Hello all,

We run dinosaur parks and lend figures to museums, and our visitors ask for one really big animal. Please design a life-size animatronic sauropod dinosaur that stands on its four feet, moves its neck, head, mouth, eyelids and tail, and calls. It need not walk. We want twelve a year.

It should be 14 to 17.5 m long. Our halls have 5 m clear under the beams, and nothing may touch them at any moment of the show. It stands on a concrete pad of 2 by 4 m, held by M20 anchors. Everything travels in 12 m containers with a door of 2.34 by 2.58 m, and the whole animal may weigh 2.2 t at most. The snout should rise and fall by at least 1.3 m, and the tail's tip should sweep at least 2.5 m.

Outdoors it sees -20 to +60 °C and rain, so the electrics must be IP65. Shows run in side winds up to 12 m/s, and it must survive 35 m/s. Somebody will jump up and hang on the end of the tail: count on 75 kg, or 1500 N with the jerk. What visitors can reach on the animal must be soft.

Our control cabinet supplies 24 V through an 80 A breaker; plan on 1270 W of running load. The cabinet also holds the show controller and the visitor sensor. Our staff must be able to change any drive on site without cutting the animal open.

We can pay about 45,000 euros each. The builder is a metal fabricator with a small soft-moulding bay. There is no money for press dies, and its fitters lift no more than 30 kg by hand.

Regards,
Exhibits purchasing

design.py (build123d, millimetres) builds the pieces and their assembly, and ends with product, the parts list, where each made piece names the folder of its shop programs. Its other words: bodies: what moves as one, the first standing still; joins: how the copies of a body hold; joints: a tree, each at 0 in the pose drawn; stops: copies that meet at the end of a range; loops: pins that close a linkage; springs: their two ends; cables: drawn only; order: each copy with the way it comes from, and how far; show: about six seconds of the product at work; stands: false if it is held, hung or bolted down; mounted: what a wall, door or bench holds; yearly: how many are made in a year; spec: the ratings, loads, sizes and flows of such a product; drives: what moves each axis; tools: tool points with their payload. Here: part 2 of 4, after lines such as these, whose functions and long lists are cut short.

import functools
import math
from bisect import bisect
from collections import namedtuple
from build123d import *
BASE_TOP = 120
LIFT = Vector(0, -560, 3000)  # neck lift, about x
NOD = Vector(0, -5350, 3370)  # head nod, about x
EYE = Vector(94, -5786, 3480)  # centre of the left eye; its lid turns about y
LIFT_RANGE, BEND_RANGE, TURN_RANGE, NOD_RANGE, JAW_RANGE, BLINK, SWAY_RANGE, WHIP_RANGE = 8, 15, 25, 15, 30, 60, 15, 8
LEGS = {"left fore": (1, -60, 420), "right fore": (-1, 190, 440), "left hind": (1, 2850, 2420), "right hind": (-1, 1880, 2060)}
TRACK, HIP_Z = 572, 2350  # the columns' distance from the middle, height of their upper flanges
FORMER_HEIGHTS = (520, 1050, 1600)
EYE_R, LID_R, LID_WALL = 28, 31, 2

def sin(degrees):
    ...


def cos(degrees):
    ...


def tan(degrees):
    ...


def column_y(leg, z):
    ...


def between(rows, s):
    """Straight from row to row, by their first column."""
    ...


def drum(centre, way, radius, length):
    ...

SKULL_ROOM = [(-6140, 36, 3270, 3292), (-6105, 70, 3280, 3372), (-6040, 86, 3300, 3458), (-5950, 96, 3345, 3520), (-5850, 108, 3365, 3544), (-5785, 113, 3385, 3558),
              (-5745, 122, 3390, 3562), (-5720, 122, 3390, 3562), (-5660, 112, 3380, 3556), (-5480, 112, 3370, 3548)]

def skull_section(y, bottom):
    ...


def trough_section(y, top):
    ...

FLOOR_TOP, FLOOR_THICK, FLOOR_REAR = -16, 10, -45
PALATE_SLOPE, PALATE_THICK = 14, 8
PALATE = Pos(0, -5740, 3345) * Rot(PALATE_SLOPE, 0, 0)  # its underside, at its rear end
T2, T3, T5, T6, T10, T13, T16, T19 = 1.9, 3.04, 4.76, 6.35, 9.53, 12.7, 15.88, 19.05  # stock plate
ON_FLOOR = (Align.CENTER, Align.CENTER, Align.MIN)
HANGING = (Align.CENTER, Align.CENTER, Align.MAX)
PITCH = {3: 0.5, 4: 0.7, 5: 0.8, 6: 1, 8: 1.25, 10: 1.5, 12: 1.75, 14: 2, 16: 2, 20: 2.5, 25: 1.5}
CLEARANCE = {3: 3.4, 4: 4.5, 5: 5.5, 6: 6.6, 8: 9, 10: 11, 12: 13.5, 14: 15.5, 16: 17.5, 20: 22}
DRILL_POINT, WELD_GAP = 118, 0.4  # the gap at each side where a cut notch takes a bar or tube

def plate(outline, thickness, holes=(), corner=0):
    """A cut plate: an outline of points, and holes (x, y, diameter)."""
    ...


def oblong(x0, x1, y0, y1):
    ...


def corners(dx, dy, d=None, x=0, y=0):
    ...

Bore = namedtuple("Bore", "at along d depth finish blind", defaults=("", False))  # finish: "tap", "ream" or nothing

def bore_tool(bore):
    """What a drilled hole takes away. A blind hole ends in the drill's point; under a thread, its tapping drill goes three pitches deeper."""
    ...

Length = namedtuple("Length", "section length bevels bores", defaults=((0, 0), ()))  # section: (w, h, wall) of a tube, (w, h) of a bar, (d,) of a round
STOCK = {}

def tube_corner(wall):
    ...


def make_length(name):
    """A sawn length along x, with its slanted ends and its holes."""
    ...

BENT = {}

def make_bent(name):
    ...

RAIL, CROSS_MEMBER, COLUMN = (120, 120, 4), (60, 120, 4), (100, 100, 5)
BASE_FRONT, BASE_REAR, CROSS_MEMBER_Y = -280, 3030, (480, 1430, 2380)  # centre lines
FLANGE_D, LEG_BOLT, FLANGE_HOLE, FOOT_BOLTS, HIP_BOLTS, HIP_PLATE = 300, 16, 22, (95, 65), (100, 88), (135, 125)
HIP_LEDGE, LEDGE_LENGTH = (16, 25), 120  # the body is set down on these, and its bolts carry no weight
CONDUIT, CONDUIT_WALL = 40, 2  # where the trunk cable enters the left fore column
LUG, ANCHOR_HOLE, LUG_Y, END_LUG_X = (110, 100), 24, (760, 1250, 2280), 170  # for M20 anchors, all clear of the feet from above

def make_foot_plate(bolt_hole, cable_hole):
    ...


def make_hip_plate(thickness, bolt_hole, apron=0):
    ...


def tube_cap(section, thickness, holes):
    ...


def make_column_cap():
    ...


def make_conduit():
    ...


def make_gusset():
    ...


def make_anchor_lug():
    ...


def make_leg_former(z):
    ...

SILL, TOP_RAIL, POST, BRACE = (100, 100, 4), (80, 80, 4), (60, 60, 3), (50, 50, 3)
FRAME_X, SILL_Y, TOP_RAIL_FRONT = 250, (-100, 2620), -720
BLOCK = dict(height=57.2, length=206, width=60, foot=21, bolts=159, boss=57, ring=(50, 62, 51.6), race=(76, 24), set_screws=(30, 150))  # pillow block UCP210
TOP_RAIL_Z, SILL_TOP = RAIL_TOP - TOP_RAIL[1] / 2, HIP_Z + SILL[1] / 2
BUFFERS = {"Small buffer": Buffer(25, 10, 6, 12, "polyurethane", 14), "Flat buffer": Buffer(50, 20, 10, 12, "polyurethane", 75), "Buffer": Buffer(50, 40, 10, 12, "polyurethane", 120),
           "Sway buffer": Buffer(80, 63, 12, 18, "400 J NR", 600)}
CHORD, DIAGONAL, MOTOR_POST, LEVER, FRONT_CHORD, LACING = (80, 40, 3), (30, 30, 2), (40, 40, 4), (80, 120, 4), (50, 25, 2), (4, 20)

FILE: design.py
TRUSS_NODES = (-930, -1330, -1700, -2030, -2330, -2610)
CHEEK = [(-880, 3306), (-520, 3306), (-200, 3052), (-200, 2948), (-520, 2706), (-880, 2758)]
CHEEK_WINDOWS = [(-720, 3140, 170), (-720, 2900, 170)]
SHAFT_D, JOURNAL_D, SHAFT_HALF = 55, 49.98, 280
LEVER_Y, WEIGHT, WEIGHT_Y, WEIGHT_BOLTS, WEIGHTS_A_SIDE = (-525, 1000), (420, 400), 780, 130, 4
LIFT_PIN, LIFT_CRANK = (185, 2890), (185, 2410)  # y and z of the rod's upper pin and of the crank's shaft


def make_neck_cheek():
    return plate(CHEEK, T6, [(LIFT.Y, LIFT.Z, SHAFT_D + 0.4), *CHEEK_WINDOWS], 20)


def make_counterweight():
    return plate(oblong(-WEIGHT[0] / 2, WEIGHT[0] / 2, -WEIGHT[1] / 2, WEIGHT[1] / 2), T19, [(s * WEIGHT_BOLTS, 0, 20) for s in (-1, 1)], 40)


def turned(profile):
    """A turned piece from its half section, (radius, z) points."""
    with BuildPart() as piece:
        with BuildSketch(Plane.XZ):
            Polygon(*profile, align=None)
        revolve(axis=Axis.Z)
    return piece.part


def lift_shaft_profile():
    seat = FRAME_X - BLOCK["ring"][2] / 2
    half = [(SHAFT_D / 2, seat), (JOURNAL_D / 2, seat), (JOURNAL_D / 2, SHAFT_HALF - 1), (JOURNAL_D / 2 - 1, SHAFT_HALF), (0, SHAFT_HALF)]
    return [(r, -z) for r, z in half[::-1]] + half


def make_lift_shaft():
    return turned(lift_shaft_profile())


# Hinges. A fork is bent from plate; its pin stands along z and its base lies toward -y.
Fork = namedtuple("Fork", "gap thickness width back nose radius")
FORKS = {"Sway": Fork(570, T10, 220, 120, 60, 15), "King": Fork(300.4, T10, 170, 120, 52, 15), "Deep": Fork(320, T10, 120, 70, 32, 15), "Tall": Fork(200, T10, 110, 70, 32, 15),
         "Long": Fork(140, T6, 100, 56, 28, 10), "Short": Fork(60, T6, 50, 46, 22, 10)}
# Flange bearings. The tail's stand 510 apart: its weight and a visitor who jumps at its end put 21 kN on each, of a static rating of 24.
FLANGE_UNITS = {"King": dict(size="UCFL206", length=148, width=80, foot=13, height=31, bolts=117, bolt=(14, 45), slot=16, ring=(30, 40, 38.1), race=(50, 16), total=40.2, hole=46, shim=42, grams=(760, 170)),
                "Sway": dict(size="UCFL308", length=200, width=112, foot=17, height=40, bolts=158, bolt=(20, 60), slot=23, ring=(40, 56, 52), race=(74, 18), total=56, hole=62, shim=50, grams=(1700, 500))}
KING_HUBS = {"King": (50, 50, 5), "Sway": (100, 100, 5)}  # a tube with a plate on each end; these are bored in line after the last weld, and masked in the zinc bath
KING_HUB, SWAY_HUB, HUB, PIN_D, PIN_THREAD, KING_THREAD = KING_HUBS["King"][0], KING_HUBS["Sway"], 40, 20, 16, 20
BUSH_SEAT = 23  # reamed
KING_HALF = {kind: FORKS[kind].gap / 2 - unit["total"] for kind, unit in FLANGE_UNITS.items()}
BUSH = dict(bore=20.04, outside=23.04, length=20, flange=30, collar=1.5)  # wrapped bush, ISO 3547, as pressed in
END_PLAY, SHIM = 0.4, 1  # at each bush; the shim over a king hub is picked to suit its fork


def unit_holes(kind):
    """x and diameter of the holes in each arm, for a flange bearing."""
    unit = FLANGE_UNITS[kind]
    return [(0, unit["hole"]), *((s * unit["bolts"] / 2, CLEARANCE[unit["bolt"][0]]) for s in (1, -1))]


def fork_bores(kind):
    gap, t = FORKS[kind][:2]
    if kind in FLANGE_UNITS:
        return [Bore((x, 0, s * (gap / 2 + t)), (0, 0, -s), d, t + 1) for s in (1, -1) for x, d in unit_holes(kind)]
    return [Bore((0, 0, gap / 2 + t), (0, 0, -1), PIN_D, t + 1, "ream"), Bore((0, 0, -gap / 2), (0, 0, -1), PIN_THREAD, t + 1, "ream")]


def make_fork(kind):
    gap, t, width, back, nose, radius = FORKS[kind]
    with BuildPart() as fork:
        with BuildSketch(Plane.YZ), Locations((nose, 0)):
            RectangleRounded(2 * (back + nose), gap + 2 * t, radius + t)
            RectangleRounded(2 * (back + nose - t), gap, radius, mode=Mode.SUBTRACT)
        extrude(amount=width / 2, both=True)
        with BuildSketch() as plan:
            Polygon(*oblong(-width / 2, width / 2, -back - 5, nose), align=None)
            fillet(plan.vertices().group_by(Axis.Y)[-1], nose - 4)
        extrude(amount=gap, both=True, mode=Mode.INTERSECT)
        for bore in fork_bores(kind):
            add(bore_tool(bore), mode=Mode.SUBTRACT)
    return fork.part


# A visitor who jumps at the tail bends the deep and the tall pin with 400 MPa; the stainless bar is bought quenched and tempered, and yields at 600.
# A hexagon key in the head holds each pin while its lock nut is run on: socket is its size, its depth and its pilot drill.
Pin = namedtuple("Pin", "d top shoulder head head_height thread thread_length spigot socket")
PINS = {**{kind: Pin(bore - 0.05, KING_HALF[kind] + width, 1 - KING_HALF[kind] - width, bore + 9, 8, KING_THREAD, length, 0, (17, 14, 17.5))
           for kind, length in (("King", 34), ("Sway", 37)) for bore, _, width in [FLANGE_UNITS[kind]["ring"]]},
        **{kind: Pin(PIN_D - 0.04, gap / 2 + t + 0.2, -gap / 2, 29, 5, PIN_THREAD, round(t) + 27, int(t) - 1, (10, 7, 10.3))
           for kind in ("Deep", "Tall", "Long", "Short") for gap, t in [FORKS[kind][:2]]}}
RELIEF = 4


def pin_profile(kind):
    d, top, shoulder, head, high, thread, length, spigot, _ = PINS[kind]
    root, tip, neck = thread / 2 - 0.7 * PITCH[thread], shoulder - length, shoulder - spigot
    plain = [(thread / 2 - 0.02, neck), (thread / 2 - 0.02, shoulder)] if spigot else []
    return [(0, tip), (root, tip), (thread / 2, tip + thread / 2 - root), (thread / 2, neck - RELIEF), (root, neck - RELIEF), (root, neck), *plain, (d / 2 - 0.4, shoulder),
            (d / 2, shoulder + 0.4), (d / 2, top), (head / 2, top), (head / 2, top + high - 1), (head / 2 - 1, top + high), (0, top + high)]


def socket_pilot(kind):
    """It leaves room for the broach's chips under the socket."""
    pin = PINS[kind]
    return Bore((0, 0, pin.top + pin.head_height), (0, 0, -1), pin.socket[2], pin.socket[1] + 3, "", True)


def make_pin(kind):
    pilot, (flats, depth, _) = socket_pilot(kind), PINS[kind].socket
    with BuildPart() as pin:
        add(turned(pin_profile(kind)))
        add(bore_tool(pilot), mode=Mode.SUBTRACT)
        with BuildSketch(Plane(pilot.at)):
            RegularPolygon(flats / 2, 6, major_radius=False)
        extrude(amount=-depth, mode=Mode.SUBTRACT)
    return pin.part


def make_shim(kind):
    with BuildPart() as shim:
        Cylinder(FLANGE_UNITS[kind]["shim"] / 2, SHIM, align=ON_FLOOR)
        Hole(FLANGE_UNITS[kind]["ring"][0] / 2 + 0.1)
    return shim.part


def make_hub_end(kind, stock=0):
    """The pin's nut clamps it on the bearing's ring. The wide hub is vented by two corner holes, the narrow one by its bore."""
    return tube_cap(KING_HUBS[kind], T19, [(0, 0, FLANGE_UNITS[kind]["ring"][0] - stock), *[(32, 32, 18), (-32, -32, 18)] * (kind == "Sway")])


def make_bush():
    bore, outside, flange = (BUSH[k] / 2 for k in ("bore", "outside", "flange"))
    return turned([(bore, -BUSH["length"]), (outside - 0.4, -BUSH["length"]), (outside, 0.6 - BUSH["length"]), (outside, 0), (flange, 0), (flange, BUSH["collar"]),
                   (bore + 0.8, BUSH["collar"]), (bore, BUSH["collar"] - 0.8)])


# A swing ends on a buffer at each side. The buffer is screwed into a pad at y = seat, and a striker on the hub's stop plate meets it squarely at the angle.
Stop = namedtuple("Stop", "buffer x seat angle")


def make_stop_disc(buffer, thickness, tapped):
    with BuildPart() as disc:
        Cylinder(BUFFERS[buffer].d / 2, thickness, align=ON_FLOOR)
        if tapped:
            Hole(BUFFERS[buffer].stud / 2)
    return disc.part


def striker_place(stop):
    return Rot(0, 0, stop.angle) * Pos(stop.x, stop.seat + T13 + BUFFERS[stop.buffer].high) * Rot(-90, 0, 0)


def striker_seat(stop):
    """The outer and the inner end of the edge that a striker is welded on."""
    return [tuple((striker_place(stop) * Pos(s * BUFFERS[stop.buffer].d / 2, 0, T6)).position)[:2] for s in (1, -1)]


def stop_plate(stop, hub, depth, tip, thickness, holes=()):
    """Two wings, notched round the hub; tip leads from the wing's far edge round to its striker."""
    notch = hub / 2 + WELD_GAP
    right = [(notch, -hub / 2), (notch, depth), *tip, *striker_seat(stop), (hub / 2 + 10, -hub / 2 - 14)]
    return plate(right + [(-x, y) for x, y in right[::-1]], thickness, holes)


# The sprung tail joints. Each has a pair of extension springs, graded to the length of tail behind it; free and fitted lengths are inside the hooks, which are closed to loops once they are on.
# They give 815, 370 and 105 N m/rad. A gale squeezes the flat buffers so far that a joint turns 11 degrees at most; the lee spring stays taut to 12.5, and the other's hooks bear half of the wire's strength.
Whip = namedtuple("Whip", "fork plate depth buffer buffer_x arm spring")
WHIPS = {1: Whip("Deep", T10, 70, "Flat buffer", 126, 180, dict(wire=7, outer=48, active_coils=24.5, free_length=246, fitted_length=285)),
         2: Whip("Tall", T6, 50, "Flat buffer", 82, 127, dict(wire=5, outer=30, active_coils=31.5, free_length=203, fitted_length=230)),
         3: Whip("Long", T6, 25, "Small buffer", 63, 91, dict(wire=3.5, outer=22, active_coils=34.5, free_length=154, fitted_length=174))}
TAIL_TUBES = [(80, 160, 3), (40, 120, 4), (40, 120, 3), (40, 60, 3)]  # a visitor who jumps at the end asks 250 MPa at most, at the vent holes
FORK_POSTS = {1: (80, 40, 4), 2: (40, 40, 4)}  # they back the forks that are taller than their tubes


def make_tail_cap():
    return tube_cap(TAIL_TUBES[-1], T5, ())


def whip_stop(k):
    return Stop(WHIPS[k].buffer, WHIPS[k].buffer_x, -FORKS[WHIPS[k].fork].back, WHIP_RANGE)


def hook_y(k):
    """Where a spring's hooks bear, on the stop plate and on the tab."""
    near = striker_seat(whip_stop(k))[0][1]
    return near, near - WHIPS[k].spring["fitted_length"]


def hook_eye(k, y, way):
    """The end of a wing, with a tongue that points this way into the spring's hook; and the hole, whose edge lies at y."""
    arm, wire, half = WHIPS[k].arm, WHIPS[k].spring["wire"], WHIPS[k].spring["outer"] / 2
    hole = wire + 4
    return [(arm + half, y - way * (hole + 14)), (arm + half, y), (arm + 1.5 * wire, y), (arm + 1.5 * wire, y + way * wire), (arm - 1.5 * wire, y + way * wire), (arm - 1.5 * wire, y)], (arm, y - way * hole / 2, hole)


def make_stop_plate(k):
    tip, (x, y, d) = hook_eye(k, hook_y(k)[0], -1)
    return stop_plate(whip_stop(k), HUB, WHIPS[k].depth, tip, WHIPS[k].plate, [(x, y, d), (-x, y, d)])


def make_spring_tab(k):
    """It takes a spring's hook, and backs the buffer's pad."""
    stop, y, side = whip_stop(k), hook_y(k)[1], TAIL_TUBES[k - 1][0] / 2
    (tip, hole), edge = hook_eye(k, y, 1), stop.x + BUFFERS[stop.buffer].d / 2
    return plate([(side, tip[0][1]), *tip, (edge, y), (edge, stop.seat), (side, stop.seat)], WHIPS[k].plate, [hole])


def make_spring(k):
    size = WHIPS[k].spring
    with BuildPart() as spring:
        Cylinder(size["outer"] / 2, size["fitted_length"], align=ON_FLOOR)
        Hole(size["outer"] / 2 - size["wire"])
    return spring.part


# ---------------------------------------------------------------- the drives
# A gearmotor's output stands along z, its mounting face at z = 0, its motor toward +x.
Motor = namedtuple("Motor", "case depth offset can can_length shaft key spigot screws screw plate seat crank set_screw grams plug")
MOTORS = {"Lift": Motor(170, 112, 63, 104, 330, 35, 10, 75, 47, 10, T10, 11, 50, (8, 16), (18500, 950), "Power"),
          "Sway": Motor(170, 112, 63, 90, 250, 35, 10, 75, 47, 10, T10, 11, 50, (8, 16), (15500, 950), "Power"),
          "Swing": Motor(120, 86, 50, 78, 200, 25, 8, 56, 34, 8, T10, 21, T19, (6, 12), (5700, 470), "Small"),
          "Head": Motor(80, 58, 26, 54, 125, 14, 5, 32, 23, 5, T5, 12, T13, (5, 8), (1800, 160), "Small"),
          "Jaw": Motor(70, 50, -22, 46, 110, 14, 5, 32, 23, 5, T5, 12, T13, (5, 8), (1100, 160), "Small")}
# motor, throw, thread of the crank pin
CRANKS = {"Lift": ("Lift", 110, 16), "Sway": ("Sway", 70, 16), "Swing": ("Swing", 50, 12), "Turn": ("Head", 33, 8), "Link": ("Head", 29, 8)}
KEY_RISE = {10: 3.3, 8: 3.3, 5: 2.3}  # depth of the keyway in the hub, DIN 6885; at rated torque its flank bears 175 MPa at most
HUB_SPIGOT = 58  # the arms of the lift and sway cranks are welded on here
# eye, its width, the ball, its width, length to the end of the shank, the rod; ISO 12240-4, series K
ROD_ENDS = {16: (42, 15, 28.6, 21, 66, 24), 12: (32, 12, 22.2, 16, 54, 18), 8: (24, 9, 15.9, 12, 42, 13)}
SWING_ARM, SWING_REACH, TURN_ARM, TURN_REACH, LINK_ARM = 130, 450, 75, 300, 105  # lever radii, and how far the crank stands behind the pin
SWING_POST = 340  # and how far the post that carries its plate
SWING_LEVEL, TURN_LEVEL = -32, -48  # the lever's upper face, from the middle of the hub
BOSS = 20
LINK_BUSH = (10, 12, 8)  # bore, outside, length: wrapped bush, ISO 3547, in each eye of the nod and jaw links; the head's weight puts 6 MPa on it
SWAY_ARM, SWAY_CRANK, SWAY_STOP, STOP_ARM = 175, (-115, 3020), SWAY_RANGE + 1, 255  # the tail's lever, x and y of its crank's shaft; where its two stop arms meet their buffers, and their length
STOP_BAR, STOP_LEVEL = (40, 20), 70  # the neck's stop, above the middle of its hub
BEND_STOP = Stop("Buffer", 135, FORKS["King"].thickness - FORKS["King"].back + STOP_BAR[0], BEND_RANGE + 1)
# Keyed circular plugs with a screwed collar, M8 for 12 V, M12 and M23 for 24 V, and the trunk's: thread, its length, body, its length, the socket's body and its thread in a panel
Plug = namedtuple("Plug", "thread nose body length socket mount")
PLUGS, SOCKET_HEIGHT = {"Mini": Plug(8, 7, 10, 32, 12, 12), "Small": Plug(12, 8, 15, 42, 18, 16), "Power": Plug(23, 10, 26, 60, 28, 25), "Trunk": Plug(34, 14, 42, 70, 40, None)}, 14


def motor_threads(size):
    m = MOTORS[size]
    return [{"male": False, "d": m.screw, "pitch": PITCH[m.screw], "from": [x, y, 0], "to": [x, y, -2.5 * m.screw]} for x, y in corners(m.screws, m.screws)]


def motor_socket(size):
    """The mouth of the socket on the motor's end cap; the lift motor hangs close over the keel, and has it at the side."""
    m = MOTORS[size]
    if size == "Lift":
        return Plane((m.case / 2 + 0.9 * m.can_length, m.offset + m.can / 2 + SOCKET_HEIGHT, -m.depth / 2), z_dir=(0, 1, 0))
    return Plane((m.case / 2 + m.can_length + SOCKET_HEIGHT, m.offset, -m.depth / 2), z_dir=(1, 0, 0))


def socket_boss(kind, mouth):
    """A socket that stands out of a housing; without its contacts and their key"""
    plug, root = PLUGS[kind], -SOCKET_HEIGHT - 4
    return mouth.location * turned([(0, root), (plug.socket / 2, root), (plug.socket / 2, 0), (plug.thread / 2, 0), (plug.thread / 2, -plug.nose - 2), (0, -plug.nose - 2)])


def make_gear_case(size):
    m = MOTORS[size]
    worm = Plane((0, m.offset, -m.depth / 2), z_dir=(1, 0, 0))
    with BuildPart() as case:
        with BuildSketch():
            RectangleRounded(m.case, m.case, m.case / 5)
        extrude(amount=-m.depth)
        Cylinder(m.spigot / 2, 3, align=ON_FLOOR)
        # worm housing, first gear stage, motor, end cap with brake or driver
        for start, end, d in ((-m.case / 2 + 2, m.case / 2, 0.55 * m.can), (m.case / 2 - 4, m.case / 2 + 0.22 * m.can_length, m.can), (m.case / 2, m.case / 2 + m.can_length - 2, m.can - 6),
                              (m.case / 2 + 0.8 * m.can_length, m.case / 2 + m.can_length, m.can)):
            with BuildSketch(worm.offset(start)):
                Circle(d / 2)
            extrude(amount=end - start)
        add(socket_boss(m.plug, motor_socket(size)))
        with Locations(*corners(m.screws, m.screws)):
            Cylinder(m.screw / 2, 2.5 * m.screw, align=HANGING, mode=Mode.SUBTRACT)
        add(turned([(0, 4), (m.shaft / 2 + 4.05, 4), (m.shaft / 2 + 4.05, -19.95), (m.shaft / 2 + 8.05, -19.95), (m.shaft / 2 + 8.05, -30.05), (0, -30.05)]), mode=Mode.SUBTRACT)
    return case.part


def make_output_shaft(size):
    m = MOTORS[size]
    r, top = m.shaft / 2 - 0.01, m.seat + m.crank - 1
    with BuildPart() as shaft:
        add(turned([(0, -30), (r + 8, -30), (r + 8, -20), (r + 4, -20), (r + 4, m.seat), (r, m.seat), (r, top - 0.5), (r - 0.5, top), (0, top)]))
        with Locations((0, 0, m.seat)):
            Box(m.shaft / 2 + KEY_RISE[m.key] - 0.3, m.key - 0.02, m.crank - 1, align=(Align.MIN, Align.CENTER, Align.MIN))
    return shaft.part


def motor_holes(size, x=0, y=0):
    m = MOTORS[size]
    return [(x, y, m.spigot + 0.4), *corners(m.screws, m.screws, CLEARANCE[m.screw], x, y)]


def crank_set_screw(kind):
    m = MOTORS[CRANKS[kind][0]]
    return Bore((-m.shaft / 2 - m.set_screw[1], 0, min(m.crank / 2, 15)), (1, 0, 0), m.set_screw[0], m.set_screw[1] + 3, "tap")


def keyed(blank, kind):
    """A blank with the bore, keyway and set screw for its gearmotor's shaft."""
    m = MOTORS[CRANKS[kind][0]]
    with BuildPart() as hub:
        add(blank)
        Hole(m.shaft / 2)
        Box(m.shaft / 2 + KEY_RISE[m.key], m.key, m.crank, align=(Align.MIN, Align.CENTER, Align.MIN), mode=Mode.SUBTRACT)
        add(bore_tool(crank_set_screw(kind)), mode=Mode.SUBTRACT)
    return hub.part


def make_crank(kind):
    size, throw, pin = CRANKS[kind]
    m = MOTORS[size]
    with BuildPart() as crank:
        add(keyed(lozenge(throw, m.shaft / 2 + m.set_screw[1], max(1.4 * pin, 10), m.crank), kind))
        with Locations((throw, 0)):
            Hole(pin / 2)
    return crank.part


def crank_hub_profile():
    m = MOTORS["Lift"]
    body, step = m.shaft / 2 + m.set_screw[1], m.crank - T19
    return [(0, m.crank), (HUB_SPIGOT / 2 - 1, m.crank), (HUB_SPIGOT / 2, m.crank - 1), (HUB_SPIGOT / 2, step), (body, step), (body, 0), (0, 0)]


def make_crank_hub():
    return keyed(turned(crank_hub_profile()), "Lift")


def make_crank_arm(kind):
    _, throw, pin = CRANKS[kind]
    with BuildPart() as arm:
        add(lozenge(throw, HUB_SPIGOT / 2 + 13, 1.4 * pin, T19))
        Hole(HUB_SPIGOT / 2 + WELD_GAP)
        with Locations((throw, 0)):
            Hole(pin / 2)
    return arm.part


def lozenge(length, near, far, thickness):
    """A plate round two circles, the second at x = length."""
    a = math.degrees(math.acos((near - far) / length))
    with BuildPart() as piece:
        with BuildSketch():
            with BuildLine():
                first = ThreePointArc((near * cos(a), near * sin(a)), (-near, 0), (near * cos(a), -near * sin(a)))
                second = ThreePointArc((length + far * cos(a), -far * sin(a)), (length + far, 0), (length + far * cos(a), far * sin(a)))
                Line(first @ 1, second @ 0)
                Line(second @ 1, first @ 0)
            make_face()
        extrude(amount=thickness, dir=(0, 0, 1))
    return piece.part


def make_link(length, pin, thickness):
    with BuildPart() as link:
        add(lozenge(length, pin + 1, pin + 1, thickness))
        with Locations((0, 0), (length, 0)):
            Hole(pin / 2)
    return link.part


def make_link_bush():
    bore, outside, length = LINK_BUSH
    with BuildPart() as bush:
        Cylinder(outside / 2 + 0.015, length)  # as pressed in
        Hole(bore / 2 + 0.01)
        chamfer(bush.edges().filter_by(GeomType.CIRCLE), 0.3)
    return bush.part


def make_lever(root, arm, half, pin, thickness):
    """A lug from a face at x = root to its tapped hole at x = arm."""
    tip = 1.5 * pin
    return plate([(root, -half), (arm + tip, -tip), (arm + tip, tip), (root, half)], thickness, [(arm, 0, pin)], 0.25 * pin)


def make_bend_stop_plate():
    x, y = striker_seat(BEND_STOP)[0]
    return stop_plate(BEND_STOP, KING_HUB, 45, [(x - 6, y + 22)], T13)


def make_swing_motor_plate():
    """Its notch is welded round three sides of the post."""
    post, half = SWING_POST - SWING_REACH, MOTOR_POST[0] / 2
    near, far, notch = half - SWING_ARM, -half - SWING_ARM, half + WELD_GAP
    outline = [(60, near), (60, 55), (post - 40, 55), (post - 40, far), (post - notch, far), (post - notch, near), (post + notch, near), (post + notch, far), (post + 40, far), (post + 80, near)]
    return plate(outline, MOTORS["Swing"].plate, motor_holes("Swing"), 3)


def make_motor_plate(size, left, right, near, far):
    return plate(oblong(-left, right, -near, far), MOTORS[size].plate, motor_holes(size), 6)


def make_rod_eye(d):
    eye, width, ball, _, length, _ = ROD_ENDS[d]
    with BuildPart() as end:
        Cylinder(eye / 2, width)
        add(drum(((length + eye / 2 - 3) / 2, 0, 0), (1, 0, 0), d / 2, length - eye / 2 + 3))
        Sphere(ball / 2 + 0.03, mode=Mode.SUBTRACT)
    return end.part


def make_rod_ball(d):
    _, _, ball, width, _, _ = ROD_ENDS[d]
    with BuildPart() as piece:
        Sphere(ball / 2)
        Box(ball + 2, ball + 2, width, mode=Mode.INTERSECT)
        Hole(d / 2 + 0.05)
    return piece.part


# ---------------------------------------------------------------- the head's frame and the eyes
YOKE_TUBE, HEAD_TUBE, LIP_ROD = (40, 40, 3), (30, 30, 2), 8
LINK_FACE = HEAD_TUBE[0] / 2 + BOSS  # x of the faces that the nod and jaw links run on
HEAD_MOTOR_X = LINK_FACE - MOTORS["Head"].seat - MOTORS["Head"].crank
NOD_CRANK, JAW_CRANK = (NOD.Y - LINK_ARM, 3264), (-5780, 3388)
NOD_PLATE_THICK, NOD_PLATE_SEAM, NOD_PLATE_RADIUS = T10, 120, 20  # the nod motor's plate, its seam under the yoke and the radius in its throat
EYE_PLATE_Y = -5730
EYE_PLATE_FRONT = EYE_PLATE_Y - T5
LID_ARM, LID_CRANK_SEAT, LID_PIN, EYE_SPACER = 22, 3.6, 4, (8, 5.2, 25)
LID_MOTOR_Z = EYE.Z - LID_ARM * cos(BLINK / 2)
LID_MOTOR = dict(d=37, length=72, screws=31, boss=12, shaft=6)
LID_SOCKET = Plane((0, 0, -LID_MOTOR["length"] - SOCKET_HEIGHT), z_dir=(0, 0, -1))
LID_INSERT = (4, 5)  # the hole and length of a heat-set insert M3
LID_SPAN = (-45, 52)  # degrees from straight up, outward
JAW_PLATE_Y = -135
UPPER_LIP = [(107, 0), (99, -115), (76, -305), (48, -374)]  # half of each rod, from its plate to the snout
LOWER_LIP = [(100, 0), (80, -140), (59, -268), (30, -304)]


def make_nod_motor_plate():
    """The link pushes beside its plane, so it is thick; the motor's screws are sunk in it, and the crank passes over them."""
    y, z = NOD_CRANK
    m = MOTORS["Head"]
    half, under = m.case / 2, NOD.Z - YOKE_TUBE[1] / 2
    root = NOD.Y + FORKS["Short"].back + 8
    rear, throat = root + NOD_PLATE_SEAM, under - 30
    outline = [(y - half, z - half + 10), (y - half + 10, z - half), (y + half, z - half), (rear, throat), (rear, under), (root, under), (root, throat), (y + half + 20, z + half), (y - half, z + half)]
    with BuildPart() as piece:
        add(plate(outline, NOD_PLATE_THICK, motor_holes("Head", y, z)))
        fillet(piece.edges().filter_by(Axis.Z).sort_by_distance((root, throat, 0))[0], NOD_PLATE_RADIUS)
        with Locations(Plane.XY.offset(NOD_PLATE_THICK)), Locations(*corners(m.screws, m.screws, x=y, y=z)):
            CounterSinkHole(CLEARANCE[m.screw] / 2, SUNK_HEAD[m.screw][0] / 2, counter_sink_angle=90)
    return piece.part


def make_eye_plate():
    arch = [(x, z) for x, _, z in skull_section(EYE_PLATE_Y, 3352)]
    under = [(-97, 3352), (-97, 3372), (-30, 3372), (-30, 3350), (30, 3350), (30, 3372), (97, 3372), (97, 3352)]
    holes = [(0, LID_MOTOR_Z, LID_MOTOR["boss"] + 0.4), *((s * LID_MOTOR["screws"] / 2, LID_MOTOR_Z, CLEARANCE[3]) for s in (1, -1)), *((s * EYE.X, EYE.Z, CLEARANCE[5]) for s in (1, -1))]
    return plate(arch + under, T5, [*holes, (0, 3522, 44), (-62, 3420, 50), (62, 3420, 50)])


def make_skull_keel():
    nose = PALATE * Pos(0, UPPER_LIP[-1][1], PALATE_THICK + LIP_ROD / 2)
    y, z = nose.position.Y + LIP_ROD / 2, nose.position.Z
    crown = [(v, between(SKULL_ROOM, v)[2] - 8) for v in (-6090, -6040, -5950, -5850, -5790)]
    outline = [(EYE_PLATE_FRONT, 3352), (-5818, 3352), (-5824, 3392), (-5875, 3392), (-5900, 3335), (y + 20, z + 6), (y, z - 3), (y, z + 30), *crown, (-5775, 3432), (EYE_PLATE_FRONT, 3424)]
    return plate(outline, T5, [*motor_holes("Jaw", *JAW_CRANK), (-5985, 3392, 110), (-5862, 3470, 90)])


def make_jaw_plate():
    hull = [(x, z) for x, _, z in trough_section(JAW_PLATE_Y - T5, 0)[1:-1]]
    under = FLOOR_TOP - FLOOR_THICK
    edge = between([(z, x) for x, z in hull[3::-1]], under)[0]
    return plate([(edge, under), *hull[1:-1], (-edge, under), (-21, under), (-21, 21), (21, 21), (21, under)], T5, [(s * 45, -58, 40) for s in (1, -1)])


def make_eyeball():
    flat = EYE_PLATE_FRONT - EYE_SPACER[2] - EYE.Y
    with BuildPart() as ball:
        Sphere(EYE_R)
        split(bisect_by=Plane.XY.offset(flat), keep=Keep.BOTTOM)
        with Locations((0, 0, flat)):
            Cylinder(2.5, 15, align=HANGING, mode=Mode.SUBTRACT)
    return ball.part


def spacer_profile():
    outside, bore, length = EYE_SPACER
    return [(bore / 2, 0), (outside / 2, 0), (outside / 2, length - 0.4), (outside / 2 - 0.4, length), (bore / 2, length)]


def make_eye_spacer():
    return turned(spacer_profile())


def lid_pin(side):
    """The link's pin on the open lid, from the eye's centre."""
    return Vector(side * LID_ARM * sin(BLINK / 2), EYE_PLATE_FRONT - LID_CRANK_SEAT - T6 - EYE.Y, -LID_ARM * cos(BLINK / 2))


def make_insert():
    with BuildPart() as insert:
        Cylinder(LID_INSERT[0] / 2, LID_INSERT[1], align=HANGING)
        Hole(1.5)
    return insert.part


def make_eyelid(side):
    back = EYE_PLATE_FRONT - 0.3 - EYE.Y
    with BuildPart() as lid:
        Sphere(LID_R, rotation=(0, -90, 0))
        Sphere(LID_R - LID_WALL, rotation=(0, -90, 0), mode=Mode.SUBTRACT)
        with BuildSketch(Plane.XZ):
            Polygon((0, -4), *((side * 60 * sin(a), 60 * cos(a)) for a in (LID_SPAN[0], 0, LID_SPAN[1])), align=None)
        extrude(amount=LID_R + 1, both=True, mode=Mode.INTERSECT)
        with BuildSketch(Plane.XZ.offset(-back)):
            Circle(7)
        extrude(amount=EYE_SPACER[2] - 0.6)
        add(Pos(0, back, 0) * Rot(90, 0, 0) * Rot(0, 0, -90 + side * BLINK / 2) * lozenge(LID_ARM, 7.5, 5, back - lid_pin(side).Y))
        add(drum((0, back, 0), (0, 1, 0), EYE_SPACER[0] / 2 + 0.15, 56), mode=Mode.SUBTRACT)
        add(Solid.make_cylinder(LID_INSERT[0] / 2, 20, Plane(lid_pin(side), z_dir=(0, 1, 0))), mode=Mode.SUBTRACT)
    return lid.part


LID_SET_SCREW = Bore((0, 8.5, T6 / 2), (0, -1, 0), 3, 7, "tap")


def make_lid_crank():
    with BuildPart() as crank:
        with BuildSketch():
            SlotCenterToCenter(2 * LID_ARM, 2 * LID_SET_SCREW.at[1])
        extrude(amount=T6)
        Hole(LID_MOTOR["shaft"] / 2)
        with Locations((LID_ARM, 0), (-LID_ARM, 0)):
            Hole(1.5)
        add(bore_tool(LID_SET_SCREW), mode=Mode.SUBTRACT)
    return crank.part


def make_lid_motor():
    with BuildPart() as motor:
        Cylinder(LID_MOTOR["d"] / 2, 26, align=HANGING)
        Cylinder(LID_MOTOR["d"] / 2 - 2, LID_MOTOR["length"], align=HANGING)
        Cylinder(LID_MOTOR["boss"] / 2, 4, align=ON_FLOOR)
        add(socket_boss("Mini", LID_SOCKET))
        with Locations((LID_MOTOR["screws"] / 2, 0), (-LID_MOTOR["screws"] / 2, 0)):
            Cylinder(1.5, 8, align=HANGING, mode=Mode.SUBTRACT)
        add(turned([(0, 5), (3.03, 5), (3.03, -7.95), (5.05, -7.95), (5.05, -12.05), (0, -12.05)]), mode=Mode.SUBTRACT)
    return motor.part


def make_lid_motor_shaft():
    r, top = LID_MOTOR["shaft"] / 2 - 0.01, T5 + LID_CRANK_SEAT + T6 - 0.5
    with BuildPart() as shaft:
        add(turned([(0, -12), (5, -12), (5, -8), (r, -8), (r, top), (0, top)]))
        with Locations((0, 2.5, T5 + 1)):
            Box(8, 2, 20, align=(Align.CENTER, Align.MIN, Align.MIN), mode=Mode.SUBTRACT)
    return shaft.part


# ---------------------------------------------------------------- standard parts
HEXAGON = {8: (13, 5.3, 6.8, 9), 12: (18, 7.5, 10.8, 14.4), 14: (21, 8.8, 12.8, 17), 16: (24, 10, 14.8, 19.6), 20: (30, 12.5, 18, 24)}  # flats, head, nut, lock nut
CAP_HEAD = {3: (5.5, 2.5), 4: (7, 3), 5: (8.5, 4), 6: (10, 5), 8: (13, 6), 10: (16, 8), 12: (18, 10), 16: (24, 14)}  # diameter, key
SUNK_HEAD = {5: (11.2, 3)}  # ISO 10642: diameter, key
WASHER = {14: (15, 28, 2.5), 16: (17, 30, 3), 20: (21, 37, 3), "heavy 8": (8.4, 21, 4), "heavy 12": (13, 30, 6), "heavy 16": (17, 40, 6), "heavy 20": (21, 50, 6)}
HEAVY_WASHER_STANDARD = {8: "DIN 7349", 12: "DIN 7349", 16: "DIN 7349", 20: "DIN 6340"}
SHOULDER_SCREWS = {10: (10, 8, 13, 16, 7), 4: (2.5, 3, 5, 7, 3)}  # shoulder length, thread, its length, head, its height


def hexagon(flats, height):
    with BuildPart() as bar:
        with BuildSketch():
            RegularPolygon(flats / 2, 6, major_radius=False)
        extrude(amount=height)
    return bar.part


def make_bolt(d, length):
    with BuildPart() as bolt:
        add(hexagon(*HEXAGON[d][:2]))
        Cylinder(d / 2, length, align=HANGING)
    return bolt.part


def make_cap_screw(d, length):
    head, key = CAP_HEAD[d]
    with BuildPart() as screw:
        Cylinder(head / 2, d, align=ON_FLOOR)
        Cylinder(d / 2, length, align=HANGING)
        add(Pos(0, 0, 0.45 * d) * hexagon(key, d), mode=Mode.SUBTRACT)
    return screw.part


def make_sunk_screw(d, length):
    head, key = SUNK_HEAD[d]
    with BuildPart() as screw:
        Cone(d / 2, head / 2, (head - d) / 2, align=HANGING)
        Cylinder(d / 2, length, align=HANGING)
        add(Pos(0, 0, -0.4 * d) * hexagon(key, d), mode=Mode.SUBTRACT)
    return screw.part


def make_stud(d, length):
    with BuildPart() as stud:
        Cylinder(d / 2, length, align=HANGING)
    return stud.part


def make_set_screw(d, length):
    with BuildPart() as screw:
        add(make_stud(d, length))
        add(Pos(0, 0, -0.39 * length) * hexagon(d / 2, length), mode=Mode.SUBTRACT)
    return screw.part


def make_nut(d, thin):
    flats, _, high, total = HEXAGON[d]
    with BuildPart() as nut:
        add(hexagon(flats, d / 2 if thin else high))
        if not thin:
            Cylinder(0.47 * flats, total, align=ON_FLOOR)
        Hole(d / 2)
    return nut.part


def make_washer(d):
    bore, outside, thickness = WASHER[d]
    with BuildPart() as washer:
        Cylinder(outside / 2, thickness, align=ON_FLOOR)
        Hole(bore / 2)
    return washer.part


def make_shoulder_screw(d):
    shoulder, thread, length, head, high = SHOULDER_SCREWS[d]
    with BuildPart() as screw:
        add(turned([(0, -length), (thread / 2, -length), (thread / 2, 0), (d / 2 - 0.02, 0), (d / 2 - 0.02, shoulder), (head / 2, shoulder), (head / 2, shoulder + high), (0, shoulder + high)]))
        add(Pos(0, 0, shoulder + high / 2) * hexagon(d / 2, high), mode=Mode.SUBTRACT)
    return screw.part


def ring_profile(unit, play=0.0):
    """A bearing insert's inner ring with its ball track, about its middle."""
    (bore, outside, width), (race, track) = unit["ring"], unit["race"]
    half = [(0 if play else bore / 2, width / 2 + 20 * play), (outside / 2 + play, width / 2 + 20 * play), (outside / 2 + play, track / 2 + play), (race / 2 + play, track / 2 + play)]
    return half + [(r, -z) for r, z in half[::-1]]


def make_inner_ring(unit):
    with BuildPart() as ring:
        add(turned(ring_profile(unit)))
        for at in ring_screws(unit):
            add(at * Solid.make_cylinder(4, 12, Plane((0, 0, -11))), mode=Mode.SUBTRACT)
    return ring.part


def ring_screws(unit):
    """Where the heads of the M8 set screws stand that lock the ring on its shaft."""
    return [Rot(0, 0, angle) * Pos(JOURNAL_D / 2 + 8, 0, 21) * Rot(0, 90, 0) for angle in unit.get("set_screws", ())]


def make_pillow_block():
    """Its shaft lies along z, its sole toward -y."""
    with BuildPart() as block:
        Cylinder(BLOCK["boss"], 32)
        with Locations((0, -BLOCK["height"])):
            Box(BLOCK["length"], BLOCK["foot"], BLOCK["width"], align=(Align.CENTER, Align.MIN, Align.CENTER))
            Box(100, BLOCK["height"], 28, align=(Align.CENTER, Align.MIN, Align.CENTER))
        add(drum((0, BLOCK["boss"], 0), (0, 1, 0), 4, 22))  # grease nipple
        for s in (1, -1):
            add(drum((s * BLOCK["bolts"] / 2, -40, 0), (0, 1, 0), 10, 60), mode=Mode.SUBTRACT)
        add(turned(ring_profile(BLOCK, 0.04)), mode=Mode.SUBTRACT)
    return block.part


def make_flange_bearing(unit):
    with BuildPart() as housing:
        for angle in (0, 180):
            add(Rot(0, 0, angle) * lozenge(unit["bolts"] / 2, unit["width"] / 2, (unit["length"] - unit["bolts"]) / 2, unit["foot"]))
        Cylinder(unit["width"] / 2 - 2, unit["height"], align=ON_FLOOR)
        add(drum((0, unit["width"] / 2, 22), (0, 1, 0), 3.5, 16))  # grease nipple
        with Locations((unit["bolts"] / 2, 0), (-unit["bolts"] / 2, 0)):
            Hole(unit["slot"] / 2)
        Cylinder(unit["hole"] / 2, 8, align=ON_FLOOR, mode=Mode.SUBTRACT)
        add(Pos(0, 0, unit["total"] - unit["ring"][2] / 2) * turned(ring_profile(unit, 0.04)), mode=Mode.SUBTRACT)
    return housing.part


def make_buffer(name):
    d, high, stud, length = BUFFERS[name][:4]
    return turned([(0, -high), (0.4 * d, -high), (d / 2, -0.8 * high), (d / 2, 0), (stud / 2, 0), (stud / 2, length), (0, length)])


# ---------------------------------------------------------------- the electrics
BOARD, BOARD_THICK, BOARD_Z = (240, 130), 1.6, 12
BOX, BOX_WALL, BOX_LID, BOX_LUGS, BOX_Y, BOX_Z = (300, 200, 70), 4, 25, (162, 70), 1290, 2640
TERMINAL_X = [-96, -64, -32, 0, 32, 64, 96]
ENTRY_Z, GLAND = 22, (25, 29, 31, 34, 18.5)  # the trunk's gland: thread, flats, dome, height, bore
TAIL_TERMINAL_X, BUS_TERMINAL_X, SUPPLY_X, TERMINAL_Y = -96, -26, 0, 58
# branch: x, the box's lower or upper side, its plug
BRANCHES = {**{name: (x, -1, {"neck lift": "Power", "lids": "Mini"}.get(name, "Small")) for name, x in zip(("neck bend", "neck lift", "speaker", "head turn", "head nod", "jaw", "lids"), TERMINAL_X)},
            "tail sway": (TAIL_TERMINAL_X, 1, "Power")}
BOX_ENTRIES = [*((x, side, PLUGS[plug].mount) for x, side, plug in BRANCHES.values()), (SUPPLY_X, 1, GLAND[0])]  # x, side, thread
BOARD_SCREWS = corners(112, 46) + corners(48, 46)
FUSE_AT = [*((x, -34) for x in TERMINAL_X[:-1]), (TERMINAL_X[-1] - 7, -18), (TAIL_TERMINAL_X, 34)]  # the pegs of the fuse holders
LID_SCREWS = corners(BOX[0] / 2 - 9, BOX[1] / 2 - 9)
SPEAKER, SPEAKER_Y = dict(rim=200, cone=164, depth=85, screws=64), 875
SPEAKER_SOCKET = Plane.XY.offset(SPEAKER["depth"] + SOCKET_HEIGHT)
SOCKET = dict(flange=52, body=34, screws=20, front=24, rear=12)
TIE, BUNDLE = (7.6, 1.6), 8  # width and thickness of a cable tie; pitch of the leads under it


def make_board():
    return plate(oblong(-BOARD[0] / 2, BOARD[0] / 2, -BOARD[1] / 2, BOARD[1] / 2), BOARD_THICK, [*((x, y, 3.2) for x, y in BOARD_SCREWS), *((x, y, 2.4) for x, y in FUSE_AT)])


def make_junction_box():
    long, wide, high = BOX
    with BuildPart() as box:
        with BuildSketch():
            RectangleRounded(long, wide, 8)
        extrude(amount=high)
        with BuildSketch(Plane.XY.offset(BOX_WALL)):
            RectangleRounded(long - 2 * BOX_WALL, wide - 2 * BOX_WALL, 4)
            with Locations(*LID_SCREWS):
                Circle(8, mode=Mode.SUBTRACT)
        extrude(amount=high, mode=Mode.SUBTRACT)
        with Locations(*corners(*BOX_LUGS)):
            Box(30, 24, 5, align=ON_FLOOR)
            Cylinder(CLEARANCE[5] / 2, 5, align=ON_FLOOR, mode=Mode.SUBTRACT)
        with Locations(*[(x, y, BOARD_Z) for x, y in BOARD_SCREWS]):
            Cylinder(3.5, BOARD_Z - 1, align=HANGING)
            Cylinder(1.5, 8, align=HANGING, mode=Mode.SUBTRACT)
        with Locations(*[(x, y, high) for x, y in LID_SCREWS]):
            Cylinder(2, 14, align=HANGING, mode=Mode.SUBTRACT)
        for x, side, d in BOX_ENTRIES:
            add(drum((x, side * wide / 2, ENTRY_Z), (0, 1, 0), d / 2, 12), mode=Mode.SUBTRACT)
    return box.part

def make_box_lid():
    long, wide, _ = BOX
    with BuildPart() as lid:
        with BuildSketch():
            RectangleRounded(long, wide, 8)
        extrude(amount=BOX_LID)
        with BuildSketch():
            RectangleRounded(long - 2 * BOX_WALL, wide - 2 * BOX_WALL, 4)
            with Locations(*LID_SCREWS):
                Circle(8, mode=Mode.SUBTRACT)
        extrude(amount=BOX_LID - BOX_WALL, mode=Mode.SUBTRACT)
        with Locations(*LID_SCREWS):
            Hole(CLEARANCE[4] / 2)
    return lid.part


def make_gland():
    d, flats, dome, high, bore = GLAND
    with BuildPart() as gland:
        add(hexagon(flats, 3.5))
        add(turned([(0, -8), (d / 2, -8), (d / 2, 7), (dome / 2, 7), (dome / 2, high - 5), (d / 2 - 0.4, high), (0, high)]))
        Hole(bore / 2)
    return gland.part


def make_panel_socket(kind):
    plug = PLUGS[kind]
    with BuildPart() as socket:
        add(hexagon(plug.socket + 1, 3.5))
        Cylinder(plug.socket / 2, SOCKET_HEIGHT, align=ON_FLOOR)
        Cylinder(plug.mount / 2, 8, align=HANGING)
        with Locations((0, 0, SOCKET_HEIGHT)):
            Cylinder(plug.thread / 2, plug.nose + 2, align=HANGING, mode=Mode.SUBTRACT)
    return socket.part


def make_plug(kind):
    thread, nose, body, length = PLUGS[kind][:4]
    return turned([(0, -nose), (thread / 2, -nose), (thread / 2, 0), (body / 2, 0), (body / 2, 0.3 * length), (0.44 * body, 0.3 * length), (0.44 * body, 0.7 * length), (0.3 * body, length), (0, length)])


def make_tie(section, right, left):
    """Drawn tight round a tube and the leads that lie along its sides, so many deep; without its ratchet"""
    wide, high = section[0] / 2, section[1] / 2
    sides = [[(s * wide, -s * high), *((s * (wide + leads * BUNDLE + 2), s * y) for y in (-BUNDLE, BUNDLE) if leads), (s * wide, s * high)] for s, leads in ((1, right), (-1, left))]
    with BuildPart() as tie:
        with BuildSketch():
            inside = Polygon(*sides[0], *sides[1], align=None)
            offset(amount=TIE[1])
            add(inside, mode=Mode.SUBTRACT)
        extrude(amount=TIE[0] / 2, both=True)
    return tie.part


def make_box_tray():
    """It stands on the right sill on two feet, and laps the top rail; the leads pass between its feet."""
    half, foot, top, arch = BOX_LUGS[0] + 23, SILL_TOP - BOX_Z, TOP_RAIL_Z - 14 - BOX_Z, -BOX[1] / 2
    right = [(half - 50, arch), (half - 50, foot), (half, foot), (half, top)]
    return plate(right + [(-x, y) for x, y in right[::-1]], T6, [*corners(*BOX_LUGS, 5), *((s * 75, y, 120) for s in (1, -1) for y in (-20, 125))], 4)


def make_speaker_tray():
    reach = FRAME_X - SILL[0] / 2 + 16
    return plate(oblong(-reach, reach, -115, 115), T6, [(0, 0, SPEAKER["cone"] + 2), *corners(SPEAKER["screws"], SPEAKER["screws"], 5)], 10)


def make_speaker():
    """Its rim bears on z = 0 and its cone faces -z."""
    rim, cone, depth = SPEAKER["rim"] / 2, SPEAKER["cone"] / 2, SPEAKER["depth"]
    with BuildPart() as speaker:
        add(turned([(0, 30), (25, 36), (cone - 6, -5), (rim, -5), (rim, 0), (cone, 0), (cone, 10), (48, 52), (52, 52), (52, depth), (0, depth)]))
        add(socket_boss("Small", SPEAKER_SOCKET))
        with Locations(*corners(SPEAKER["screws"], SPEAKER["screws"])):
            Cylinder(CLEARANCE[5] / 2, 5, align=HANGING, mode=Mode.SUBTRACT)
    return speaker.part


def make_socket(inlet):
    with BuildPart() as socket:
        with BuildSketch():
            RectangleRounded(SOCKET["flange"], SOCKET["flange"], 6)
        extrude(amount=4)
        Cylinder(SOCKET["body"] / 2 + 3, SOCKET["front"], align=ON_FLOOR)
        Cylinder(SOCKET["body"] / 2 - 0.3, SOCKET["rear"], align=HANGING)
        with Locations((0, 0, 8)):
            Cylinder(SOCKET["body"] / 2, SOCKET["front"], align=ON_FLOOR, mode=Mode.SUBTRACT)
            for x, y, d in [(-7, -3, 6), (7, -3, 6), (-6, 9, 2), (0, 11, 2), (6, 9, 2)] * inlet:  # its pins
                with Locations((x, y)):
                    Cylinder(d / 2, 12, align=ON_FLOOR)
        with Locations(*corners(SOCKET["screws"], SOCKET["screws"])):
            Hole(CLEARANCE[4] / 2)
    return socket.part


# ================================================================ what stands where, how it is joined, and in which order
# Each weldment is welded whole, bored and galvanised before any bush, buffer, spring or bearing goes on.
PIECES, SHAPES, PLACES, BODIES = {}, {}, {}, {"frame": []}
JOINS, JOINTS, LOOPS, DRIVES, STOPS, SPRINGS, CABLES = [], [], [], [], [], [], []
X, Y, Z = Vector(1, 0, 0), Vector(0, 1, 0), Vector(0, 0, 1)
STEEL, STRONG, ZINC = "mild steel S235", "structural steel S355", "zinc steel"  # S355 where a 35 m/s wind or a key asks over 140 MPa
HEAD_SKIN, NECK_SKIN, BODY_SKIN, HIP_SKIN, LEG_SKIN, MOUTH = (f"#{c} plastic" for c in ("dcae62", "c88a48", "8f6038", "794e2e", "623d26", "4e1216"))


def made(name, make, *sizes, material=STEEL, finish=ZINC, **words):
    PIECES[name] = {"folder": name.lower().replace(" ", "_"), "material": material, "finish": finish, **words}
    SHAPES[name] = functools.partial(make, *sizes)
    return name


def soft(name, make, *sizes, finish, **words):
    return made(name, make, *sizes, material="foam", finish=finish, **words)


def bought(name, what, make, *sizes, **words):
    PIECES[name] = {"bought": what, **words}
    SHAPES[name] = functools.partial(make, *sizes)
    return name


def copy(name, place, body="frame"):
    PLACES.setdefault(name, []).append(place)
    BODIES.setdefault(body, []).append(f"{name}-{len(PLACES[name])}")
    return BODIES[body][-1]


def join(how, one, *others):
    JOINS.extend([one, other, how] for other in others)
    return one


def put(copies, *moves):
    """A step of assembly; the moves lead from the copies' place outward."""
    step = {"put": [copies] if isinstance(copies, str) else list(copies)}
    if len(moves) == 1:
        step.update({"from": list(moves[0].normalized()), "travel": moves[0].length})
    elif moves:
        step["path"] = [list(move) for move in moves]
    return step


def aside(name, steps, *moves):
    return [{"group": name, "steps": steps}, put("@" + name, *moves)]


def frame(origin, x, z):
    return Location(Plane(origin, x_dir=x, z_dir=z))


def spot(place, x=0, y=0, z=0):
    return (place * Pos(x, y, z)).position


def way(place, x=0, y=0, z=0):
    return spot(place, x, y, z) - place.position


def across(y):
    """A plate that stands across the animal, drawn in x and z, from y forward."""
    return frame((0, y, 0), X, -Y)


def lengthwise(x):
    """A plate that stands along the animal, drawn in y and z, from x to the left."""
    return frame((x, 0, 0), Y, X)


FLIP = Rot(180, 0, 0)


def thread(male, d, start, end, pitch=None):
    return {"male": male, "d": d, "pitch": pitch or PITCH[d], "from": list(start), "to": list(end)}


# Every bolt and screw that goes into tapped metal is set with medium thread locker; through bolts and pins have lock nuts.
def bolt(d, length):
    return bought(f"Bolt M{d}x{length}", f"ISO4017 M{d}x{length}", make_bolt, d, length)


def screw(d, length):
    return bought(f"Screw M{d}x{length}", f"ISO4762 M{d}x{length}", make_cap_screw, d, length)


def sunk_screw(d, length):
    return bought(f"Countersunk screw M{d}x{length}", f"ISO10642 M{d}x{length}", make_sunk_screw, d, length)


def set_screw(d, length):
    return bought(f"Set screw M{d}x{length}", f"ISO4026 M{d}x{length}", make_set_screw, d, length)


def washer(d):
    if isinstance(d, str):
        size = int(d.split()[-1])
        return bought(f"Heavy washer M{size}", f"washer {HEAVY_WASHER_STANDARD[size]} for M{size}", make_washer, d, material="steel C45", finish=ZINC)
    return bought(f"Washer M{d}", f"ISO7089 M{d}", make_washer, d)


def lock_nut(d):
    return bought(f"Lock nut M{d}", f"ISO7040 M{d}", make_nut, d, False)


def shoulder_screw(d):
    shoulder, size, length = SHOULDER_SCREWS[d][:3]
    return bought(f"Shoulder screw {d}", f"precision shoulder screw {d} x {shoulder}, M{size}, hardened and ground", make_shoulder_screw, d, material="stainless steel 420", finish="steel",
                  threads=[thread(True, size, (0, 0, 0), (0, 0, -length))])


def buffer(name):
    d, high, stud, length, rubber, grams = BUFFERS[name]
    return bought(name, f"{rubber} rubber buffer {d} x {high} with an M{stud} stud", make_buffer, name, material="rubber", finish="black rubber", grams=grams, threads=[thread(True, stud, (0, 0, 0), (0, 0, length))])


def zip_fastener(name, make, *sizes):
    return bought(name, "waterproof coil zip no. 10, by the metre", make, *sizes, material="PET", finish="#4a3018 plastic", flexible=True)


PLUG_NAMES, PLUGGED = {"Mini": "M8, 4 poles, 4 A", "Small": "M12, 4 poles, 12 A", "Power": "M23, 2 poles of 30 A and 2 signal poles", "Trunk": "2 poles of 80 A and 3 signal poles"}, {}


def plug_thread(kind, mouth=Plane.XY, male=False):
    return thread(male, PLUGS[kind].thread, mouth.origin, mouth.origin - mouth.z_dir * PLUGS[kind].nose, 1)


def plug_in(lead, kind, at, body="frame", then=()):
    """One of a lead's plugs, in the socket whose mouth is at that place."""
    bought(f"{kind} plug", f"cable plug, {PLUG_NAMES[kind]}, keyed, IP67", make_plug, kind, material="PA6", finish="black plastic", threads=[plug_thread(kind, male=True)])
    PLUGGED.setdefault(lead, []).append((body, spot(at, z=PLUGS[kind].length), way(at, z=1)))
    return put(copy(f"{kind} plug", at, body), way(at, z=PLUGS[kind].nose + 6), *then)


def fasten(name, places, travel, body="frame", washers=0, then=()):
    """Screws, bolts or nuts that go in along their z, each over a washer of that size."""
    out, steps = way(places[0], z=travel), []
    if washers:
        steps.append(put([copy(washer(washers), at, body) for at in places], out, *then))
        places = [at * Pos(0, 0, WASHER[washers][2]) for at in places]
    return steps + [put([copy(name, at, body) for at in places], out, *then)]


def vent_holes(section, length, bevels, walls):
    """Two holes hard against each end of a closed tube, in opposite corners and a quarter of its size across: the zinc bath runs in and out by them, and later the rain."""
    w, h, wall = section
    d = max(round((w + h) / 8), 10)
    edge = max(h / 2 - tube_corner(wall) - d / 2 - 1, 0)
    return [Bore((round(x + z * tan(bevel) + inward * (d / 2 + 6) / cos(bevel), 1), s * w / 2, z), (0, -s, 0), d, wall + 1)
            for x, bevel, inward in ((0, bevels[0], 1), (length, bevels[1], -1)) for s, z in zip(walls, (edge, -edge))]


def member(name, section, a, b, body="frame", cuts=(None, None), side=X, bores=(), vents=(1, -1), material=STEEL):
    """A sawn length from a to b, its width along side; cuts are the normals of the faces that it ends on. A tube is vented in these walls, unless both its ends stay open."""
    a, b = Vector(a), Vector(b)
    along, length = (b - a).normalized(), (b - a).length
    up = along.cross(side).normalized()
    if name not in STOCK:
        bevels = tuple(0 if n is None else round(math.degrees(math.atan(-n.dot(up) / n.dot(along))), 3) for n in cuts)
        if len(section) == 3:
            bores = [*bores, *vent_holes(section, length, bevels, vents)]
        STOCK[name] = Length(section, round(length, 3), bevels, tuple(bores))
        made(name, make_length, name, material=material)
    return copy(name, frame(a, along, up), body)


def bent(name, shape, place, body="frame"):
    BENT[name] = shape
    return copy(made(name, make_bent, name), place, body)


def hinge(name, on, moves, at, axis, span=None, **words):
    JOINTS.append({"name": name, "type": "hinge", "on": on, "moves": moves, "at": list(at), "axis": list(axis), **({"range": list(span)} if span else {}), **words})


# ---------------------------------------------------------------- base
RAIL_Z = RAIL[1] / 2
SOCKET_AT = frame((TRACK + RAIL[0] / 2, LEGS["left fore"][1], RAIL_Z), Y, X)


def lay_socket(name, at, inlet):
    """The trunk cable's flanged sockets: the inlet on the base, and the outlet on top of the left fore column."""
    bought(name, f"panel socket, {PLUG_NAMES['Trunk']}, keyed, IP67", make_socket, inlet, material="zinc", finish="black plastic", grams=160,
           threads=[plug_thread("Trunk", Plane.XY.offset(SOCKET["front"]))])
    return [put(copy(name, at), way(at, z=60)), *fasten(screw(4, 10), [at * Pos(x, y, 4) for x, y in corners(SOCKET["screws"], SOCKET["screws"])], 40)]


def lay_base():
    run = LEGS["left fore"][1] - BASE_FRONT
    cable_way = [Bore((run, RAIL_Z, 0), (0, -1, 0), CONDUIT, RAIL[2] + 1), Bore((run, 0, RAIL[0] / 2), (0, 0, -1), SOCKET["body"], RAIL[2] + 1),
                 *(Bore((run + dx, dy, RAIL[0] / 2), (0, 0, -1), 4, RAIL[2] + 2, "tap") for dx, dy in corners(SOCKET["screws"], SOCKET["screws"]))]
    ring = [Vector(TRACK, BASE_FRONT, RAIL_Z), Vector(TRACK, BASE_REAR, RAIL_Z), Vector(-TRACK, BASE_REAR, RAIL_Z), Vector(-TRACK, BASE_FRONT, RAIL_Z)]
    mitres = [X + Y, X - Y, X + Y, X - Y]
    left, rear, right, front = (member(name, RAIL, ring[k], ring[(k + 1) % 4], cuts=(mitres[k], mitres[(k + 1) % 4]), side=Z, bores=cable_way * (k == 0), vents=(-1, -1))
                                for k, name in enumerate(("Left base rail", "Base end rail", "Right base rail", "Base end rail")))
    inside = TRACK - RAIL[0] / 2
    ties = [join("weld", member("Base cross member", CROSS_MEMBER, (-inside, y, RAIL_Z), (inside, y, RAIL_Z), side=Y), left, right) for y in CROSS_MEMBER_Y]
    join("weld", front, left, right), join("weld", rear, left, right)
    made("Foot plate", make_foot_plate, FLANGE_HOLE, CONDUIT), made("Anchor lug", make_anchor_lug)
    feet = [join("weld", copy("Foot plate", Pos(side * TRACK, y, BASE_TOP)), left if side > 0 else right) for side, y, _ in LEGS.values()]
    lugs = [join("weld", copy("Anchor lug", frame((side * inside, y, 0), X * -side, Z)), left if side > 0 else right) for side in (1, -1) for y in LUG_Y]
    lugs += [join("weld", copy("Anchor lug", frame((side * END_LUG_X, y + s * RAIL[0] / 2, 0), Y * s, Z)), rail) for rail, y, s in ((front, BASE_FRONT, 1), (rear, BASE_REAR, -1)) for side in (1, -1)]
    bought("Cable liner", f"PVC conduit {CONDUIT} x {CONDUIT_WALL}", make_conduit, material="PVC", finish="grey plastic")
    liner = join("glue", copy("Cable liner", Pos(TRACK, LEGS["left fore"][1], BASE_TOP - RAIL[2])), feet[0])
    return [put(left), put(front, Y * -300), put(rear, Y * 300), put(right, X * -300), put(ties, Z * 200), put(lugs, Z * 200), put(feet, Z * 100), put(liner, Z * 80)], lugs


# ---------------------------------------------------------------- legs
FOOT_TOP, COLUMN_TOP = BASE_TOP + 2 * T19, HIP_Z + 70
HIP_FACE = TRACK - COLUMN[0] / 2 - T16  # x of the face where a leg bolts to the body


def hip_frame(leg, x):
    side, _, y = LEGS[leg]
    return frame((side * x, y, HIP_Z), Y, X * side)


def lay_leg(leg):
    side, title = LEGS[leg][0], leg.capitalize()
    on = lambda z, x=0: Vector(side * TRACK + x, column_y(leg, z), z)
    axis = (on(1000) - on(0)).normalized()
    flange = copy(made("Foot flange", make_foot_plate, LEG_BOLT, CONDUIT + 10), Pos(side * TRACK, LEGS[leg][1], BASE_TOP + T19))
    column = join("weld", member(f"{title} column", COLUMN, on(FOOT_TOP), on(COLUMN_TOP), cuts=(Z, None), vents=()), flange)
    gussets = [join("weld", copy(made("Gusset", make_gusset), frame(on(FOOT_TOP + 60, s * COLUMN[0] / 2) - Z * 60, X * s, Y * -s) * Pos(0, 0, -T6 / 2)), flange, column) for s in (1, -1)]
    formers = [join("weld", copy(made(f"{name} former", make_leg_former, z), Pos(on(z) - Z * (T3 / 2))), column) for name, z in zip(("Ankle", "Shin", "Knee"), FORMER_HEIGHTS)]
    hip = join("weld", copy(made("Hip flange", make_hip_plate, T16, FLANGE_HOLE, HIP_LEDGE[1] + 10), hip_frame(leg, HIP_FACE)), column)
    ends = [(side * (HIP_FACE - HIP_LEDGE[0] / 2), LEGS[leg][2] + s * LEDGE_LENGTH / 2, HIP_Z - HIP_PLATE[1] - HIP_LEDGE[1] / 2) for s in (-1, 1)]
    ledge = join("weld", member("Hip ledge", HIP_LEDGE, *ends), hip)
    steps = [put(flange), put(column, Z * 100), put(gussets[0], X * 150), put(gussets[1], X * -150), *(put(f, axis * 2100) for f in formers), put(hip, X * (-side * 200)), put(ledge, X * (-side * 100))]
    fixing = fasten(bolt(LEG_BOLT, 40), [hip_frame(leg, HIP_FACE + T16) * Pos(*p) for p in corners(*HIP_BOLTS)], 400, washers=f"heavy {LEG_BOLT}")
    if leg == "left fore":  # the trunk cable hangs in this column from a socket, with a spare turn so that either end can be drawn out and wired
        top = frame(on(COLUMN_TOP), X, axis)
        steps += [put(join("weld", copy(made("Column cap", make_column_cap), top), column), axis * 100), *lay_socket("Hip socket", top * Pos(0, 0, T10), False)]
        fixing.append(plug_in("trunk", "Trunk", top * Pos(0, 0, T10 + SOCKET["front"])))
    return steps, fixing, formers, axis
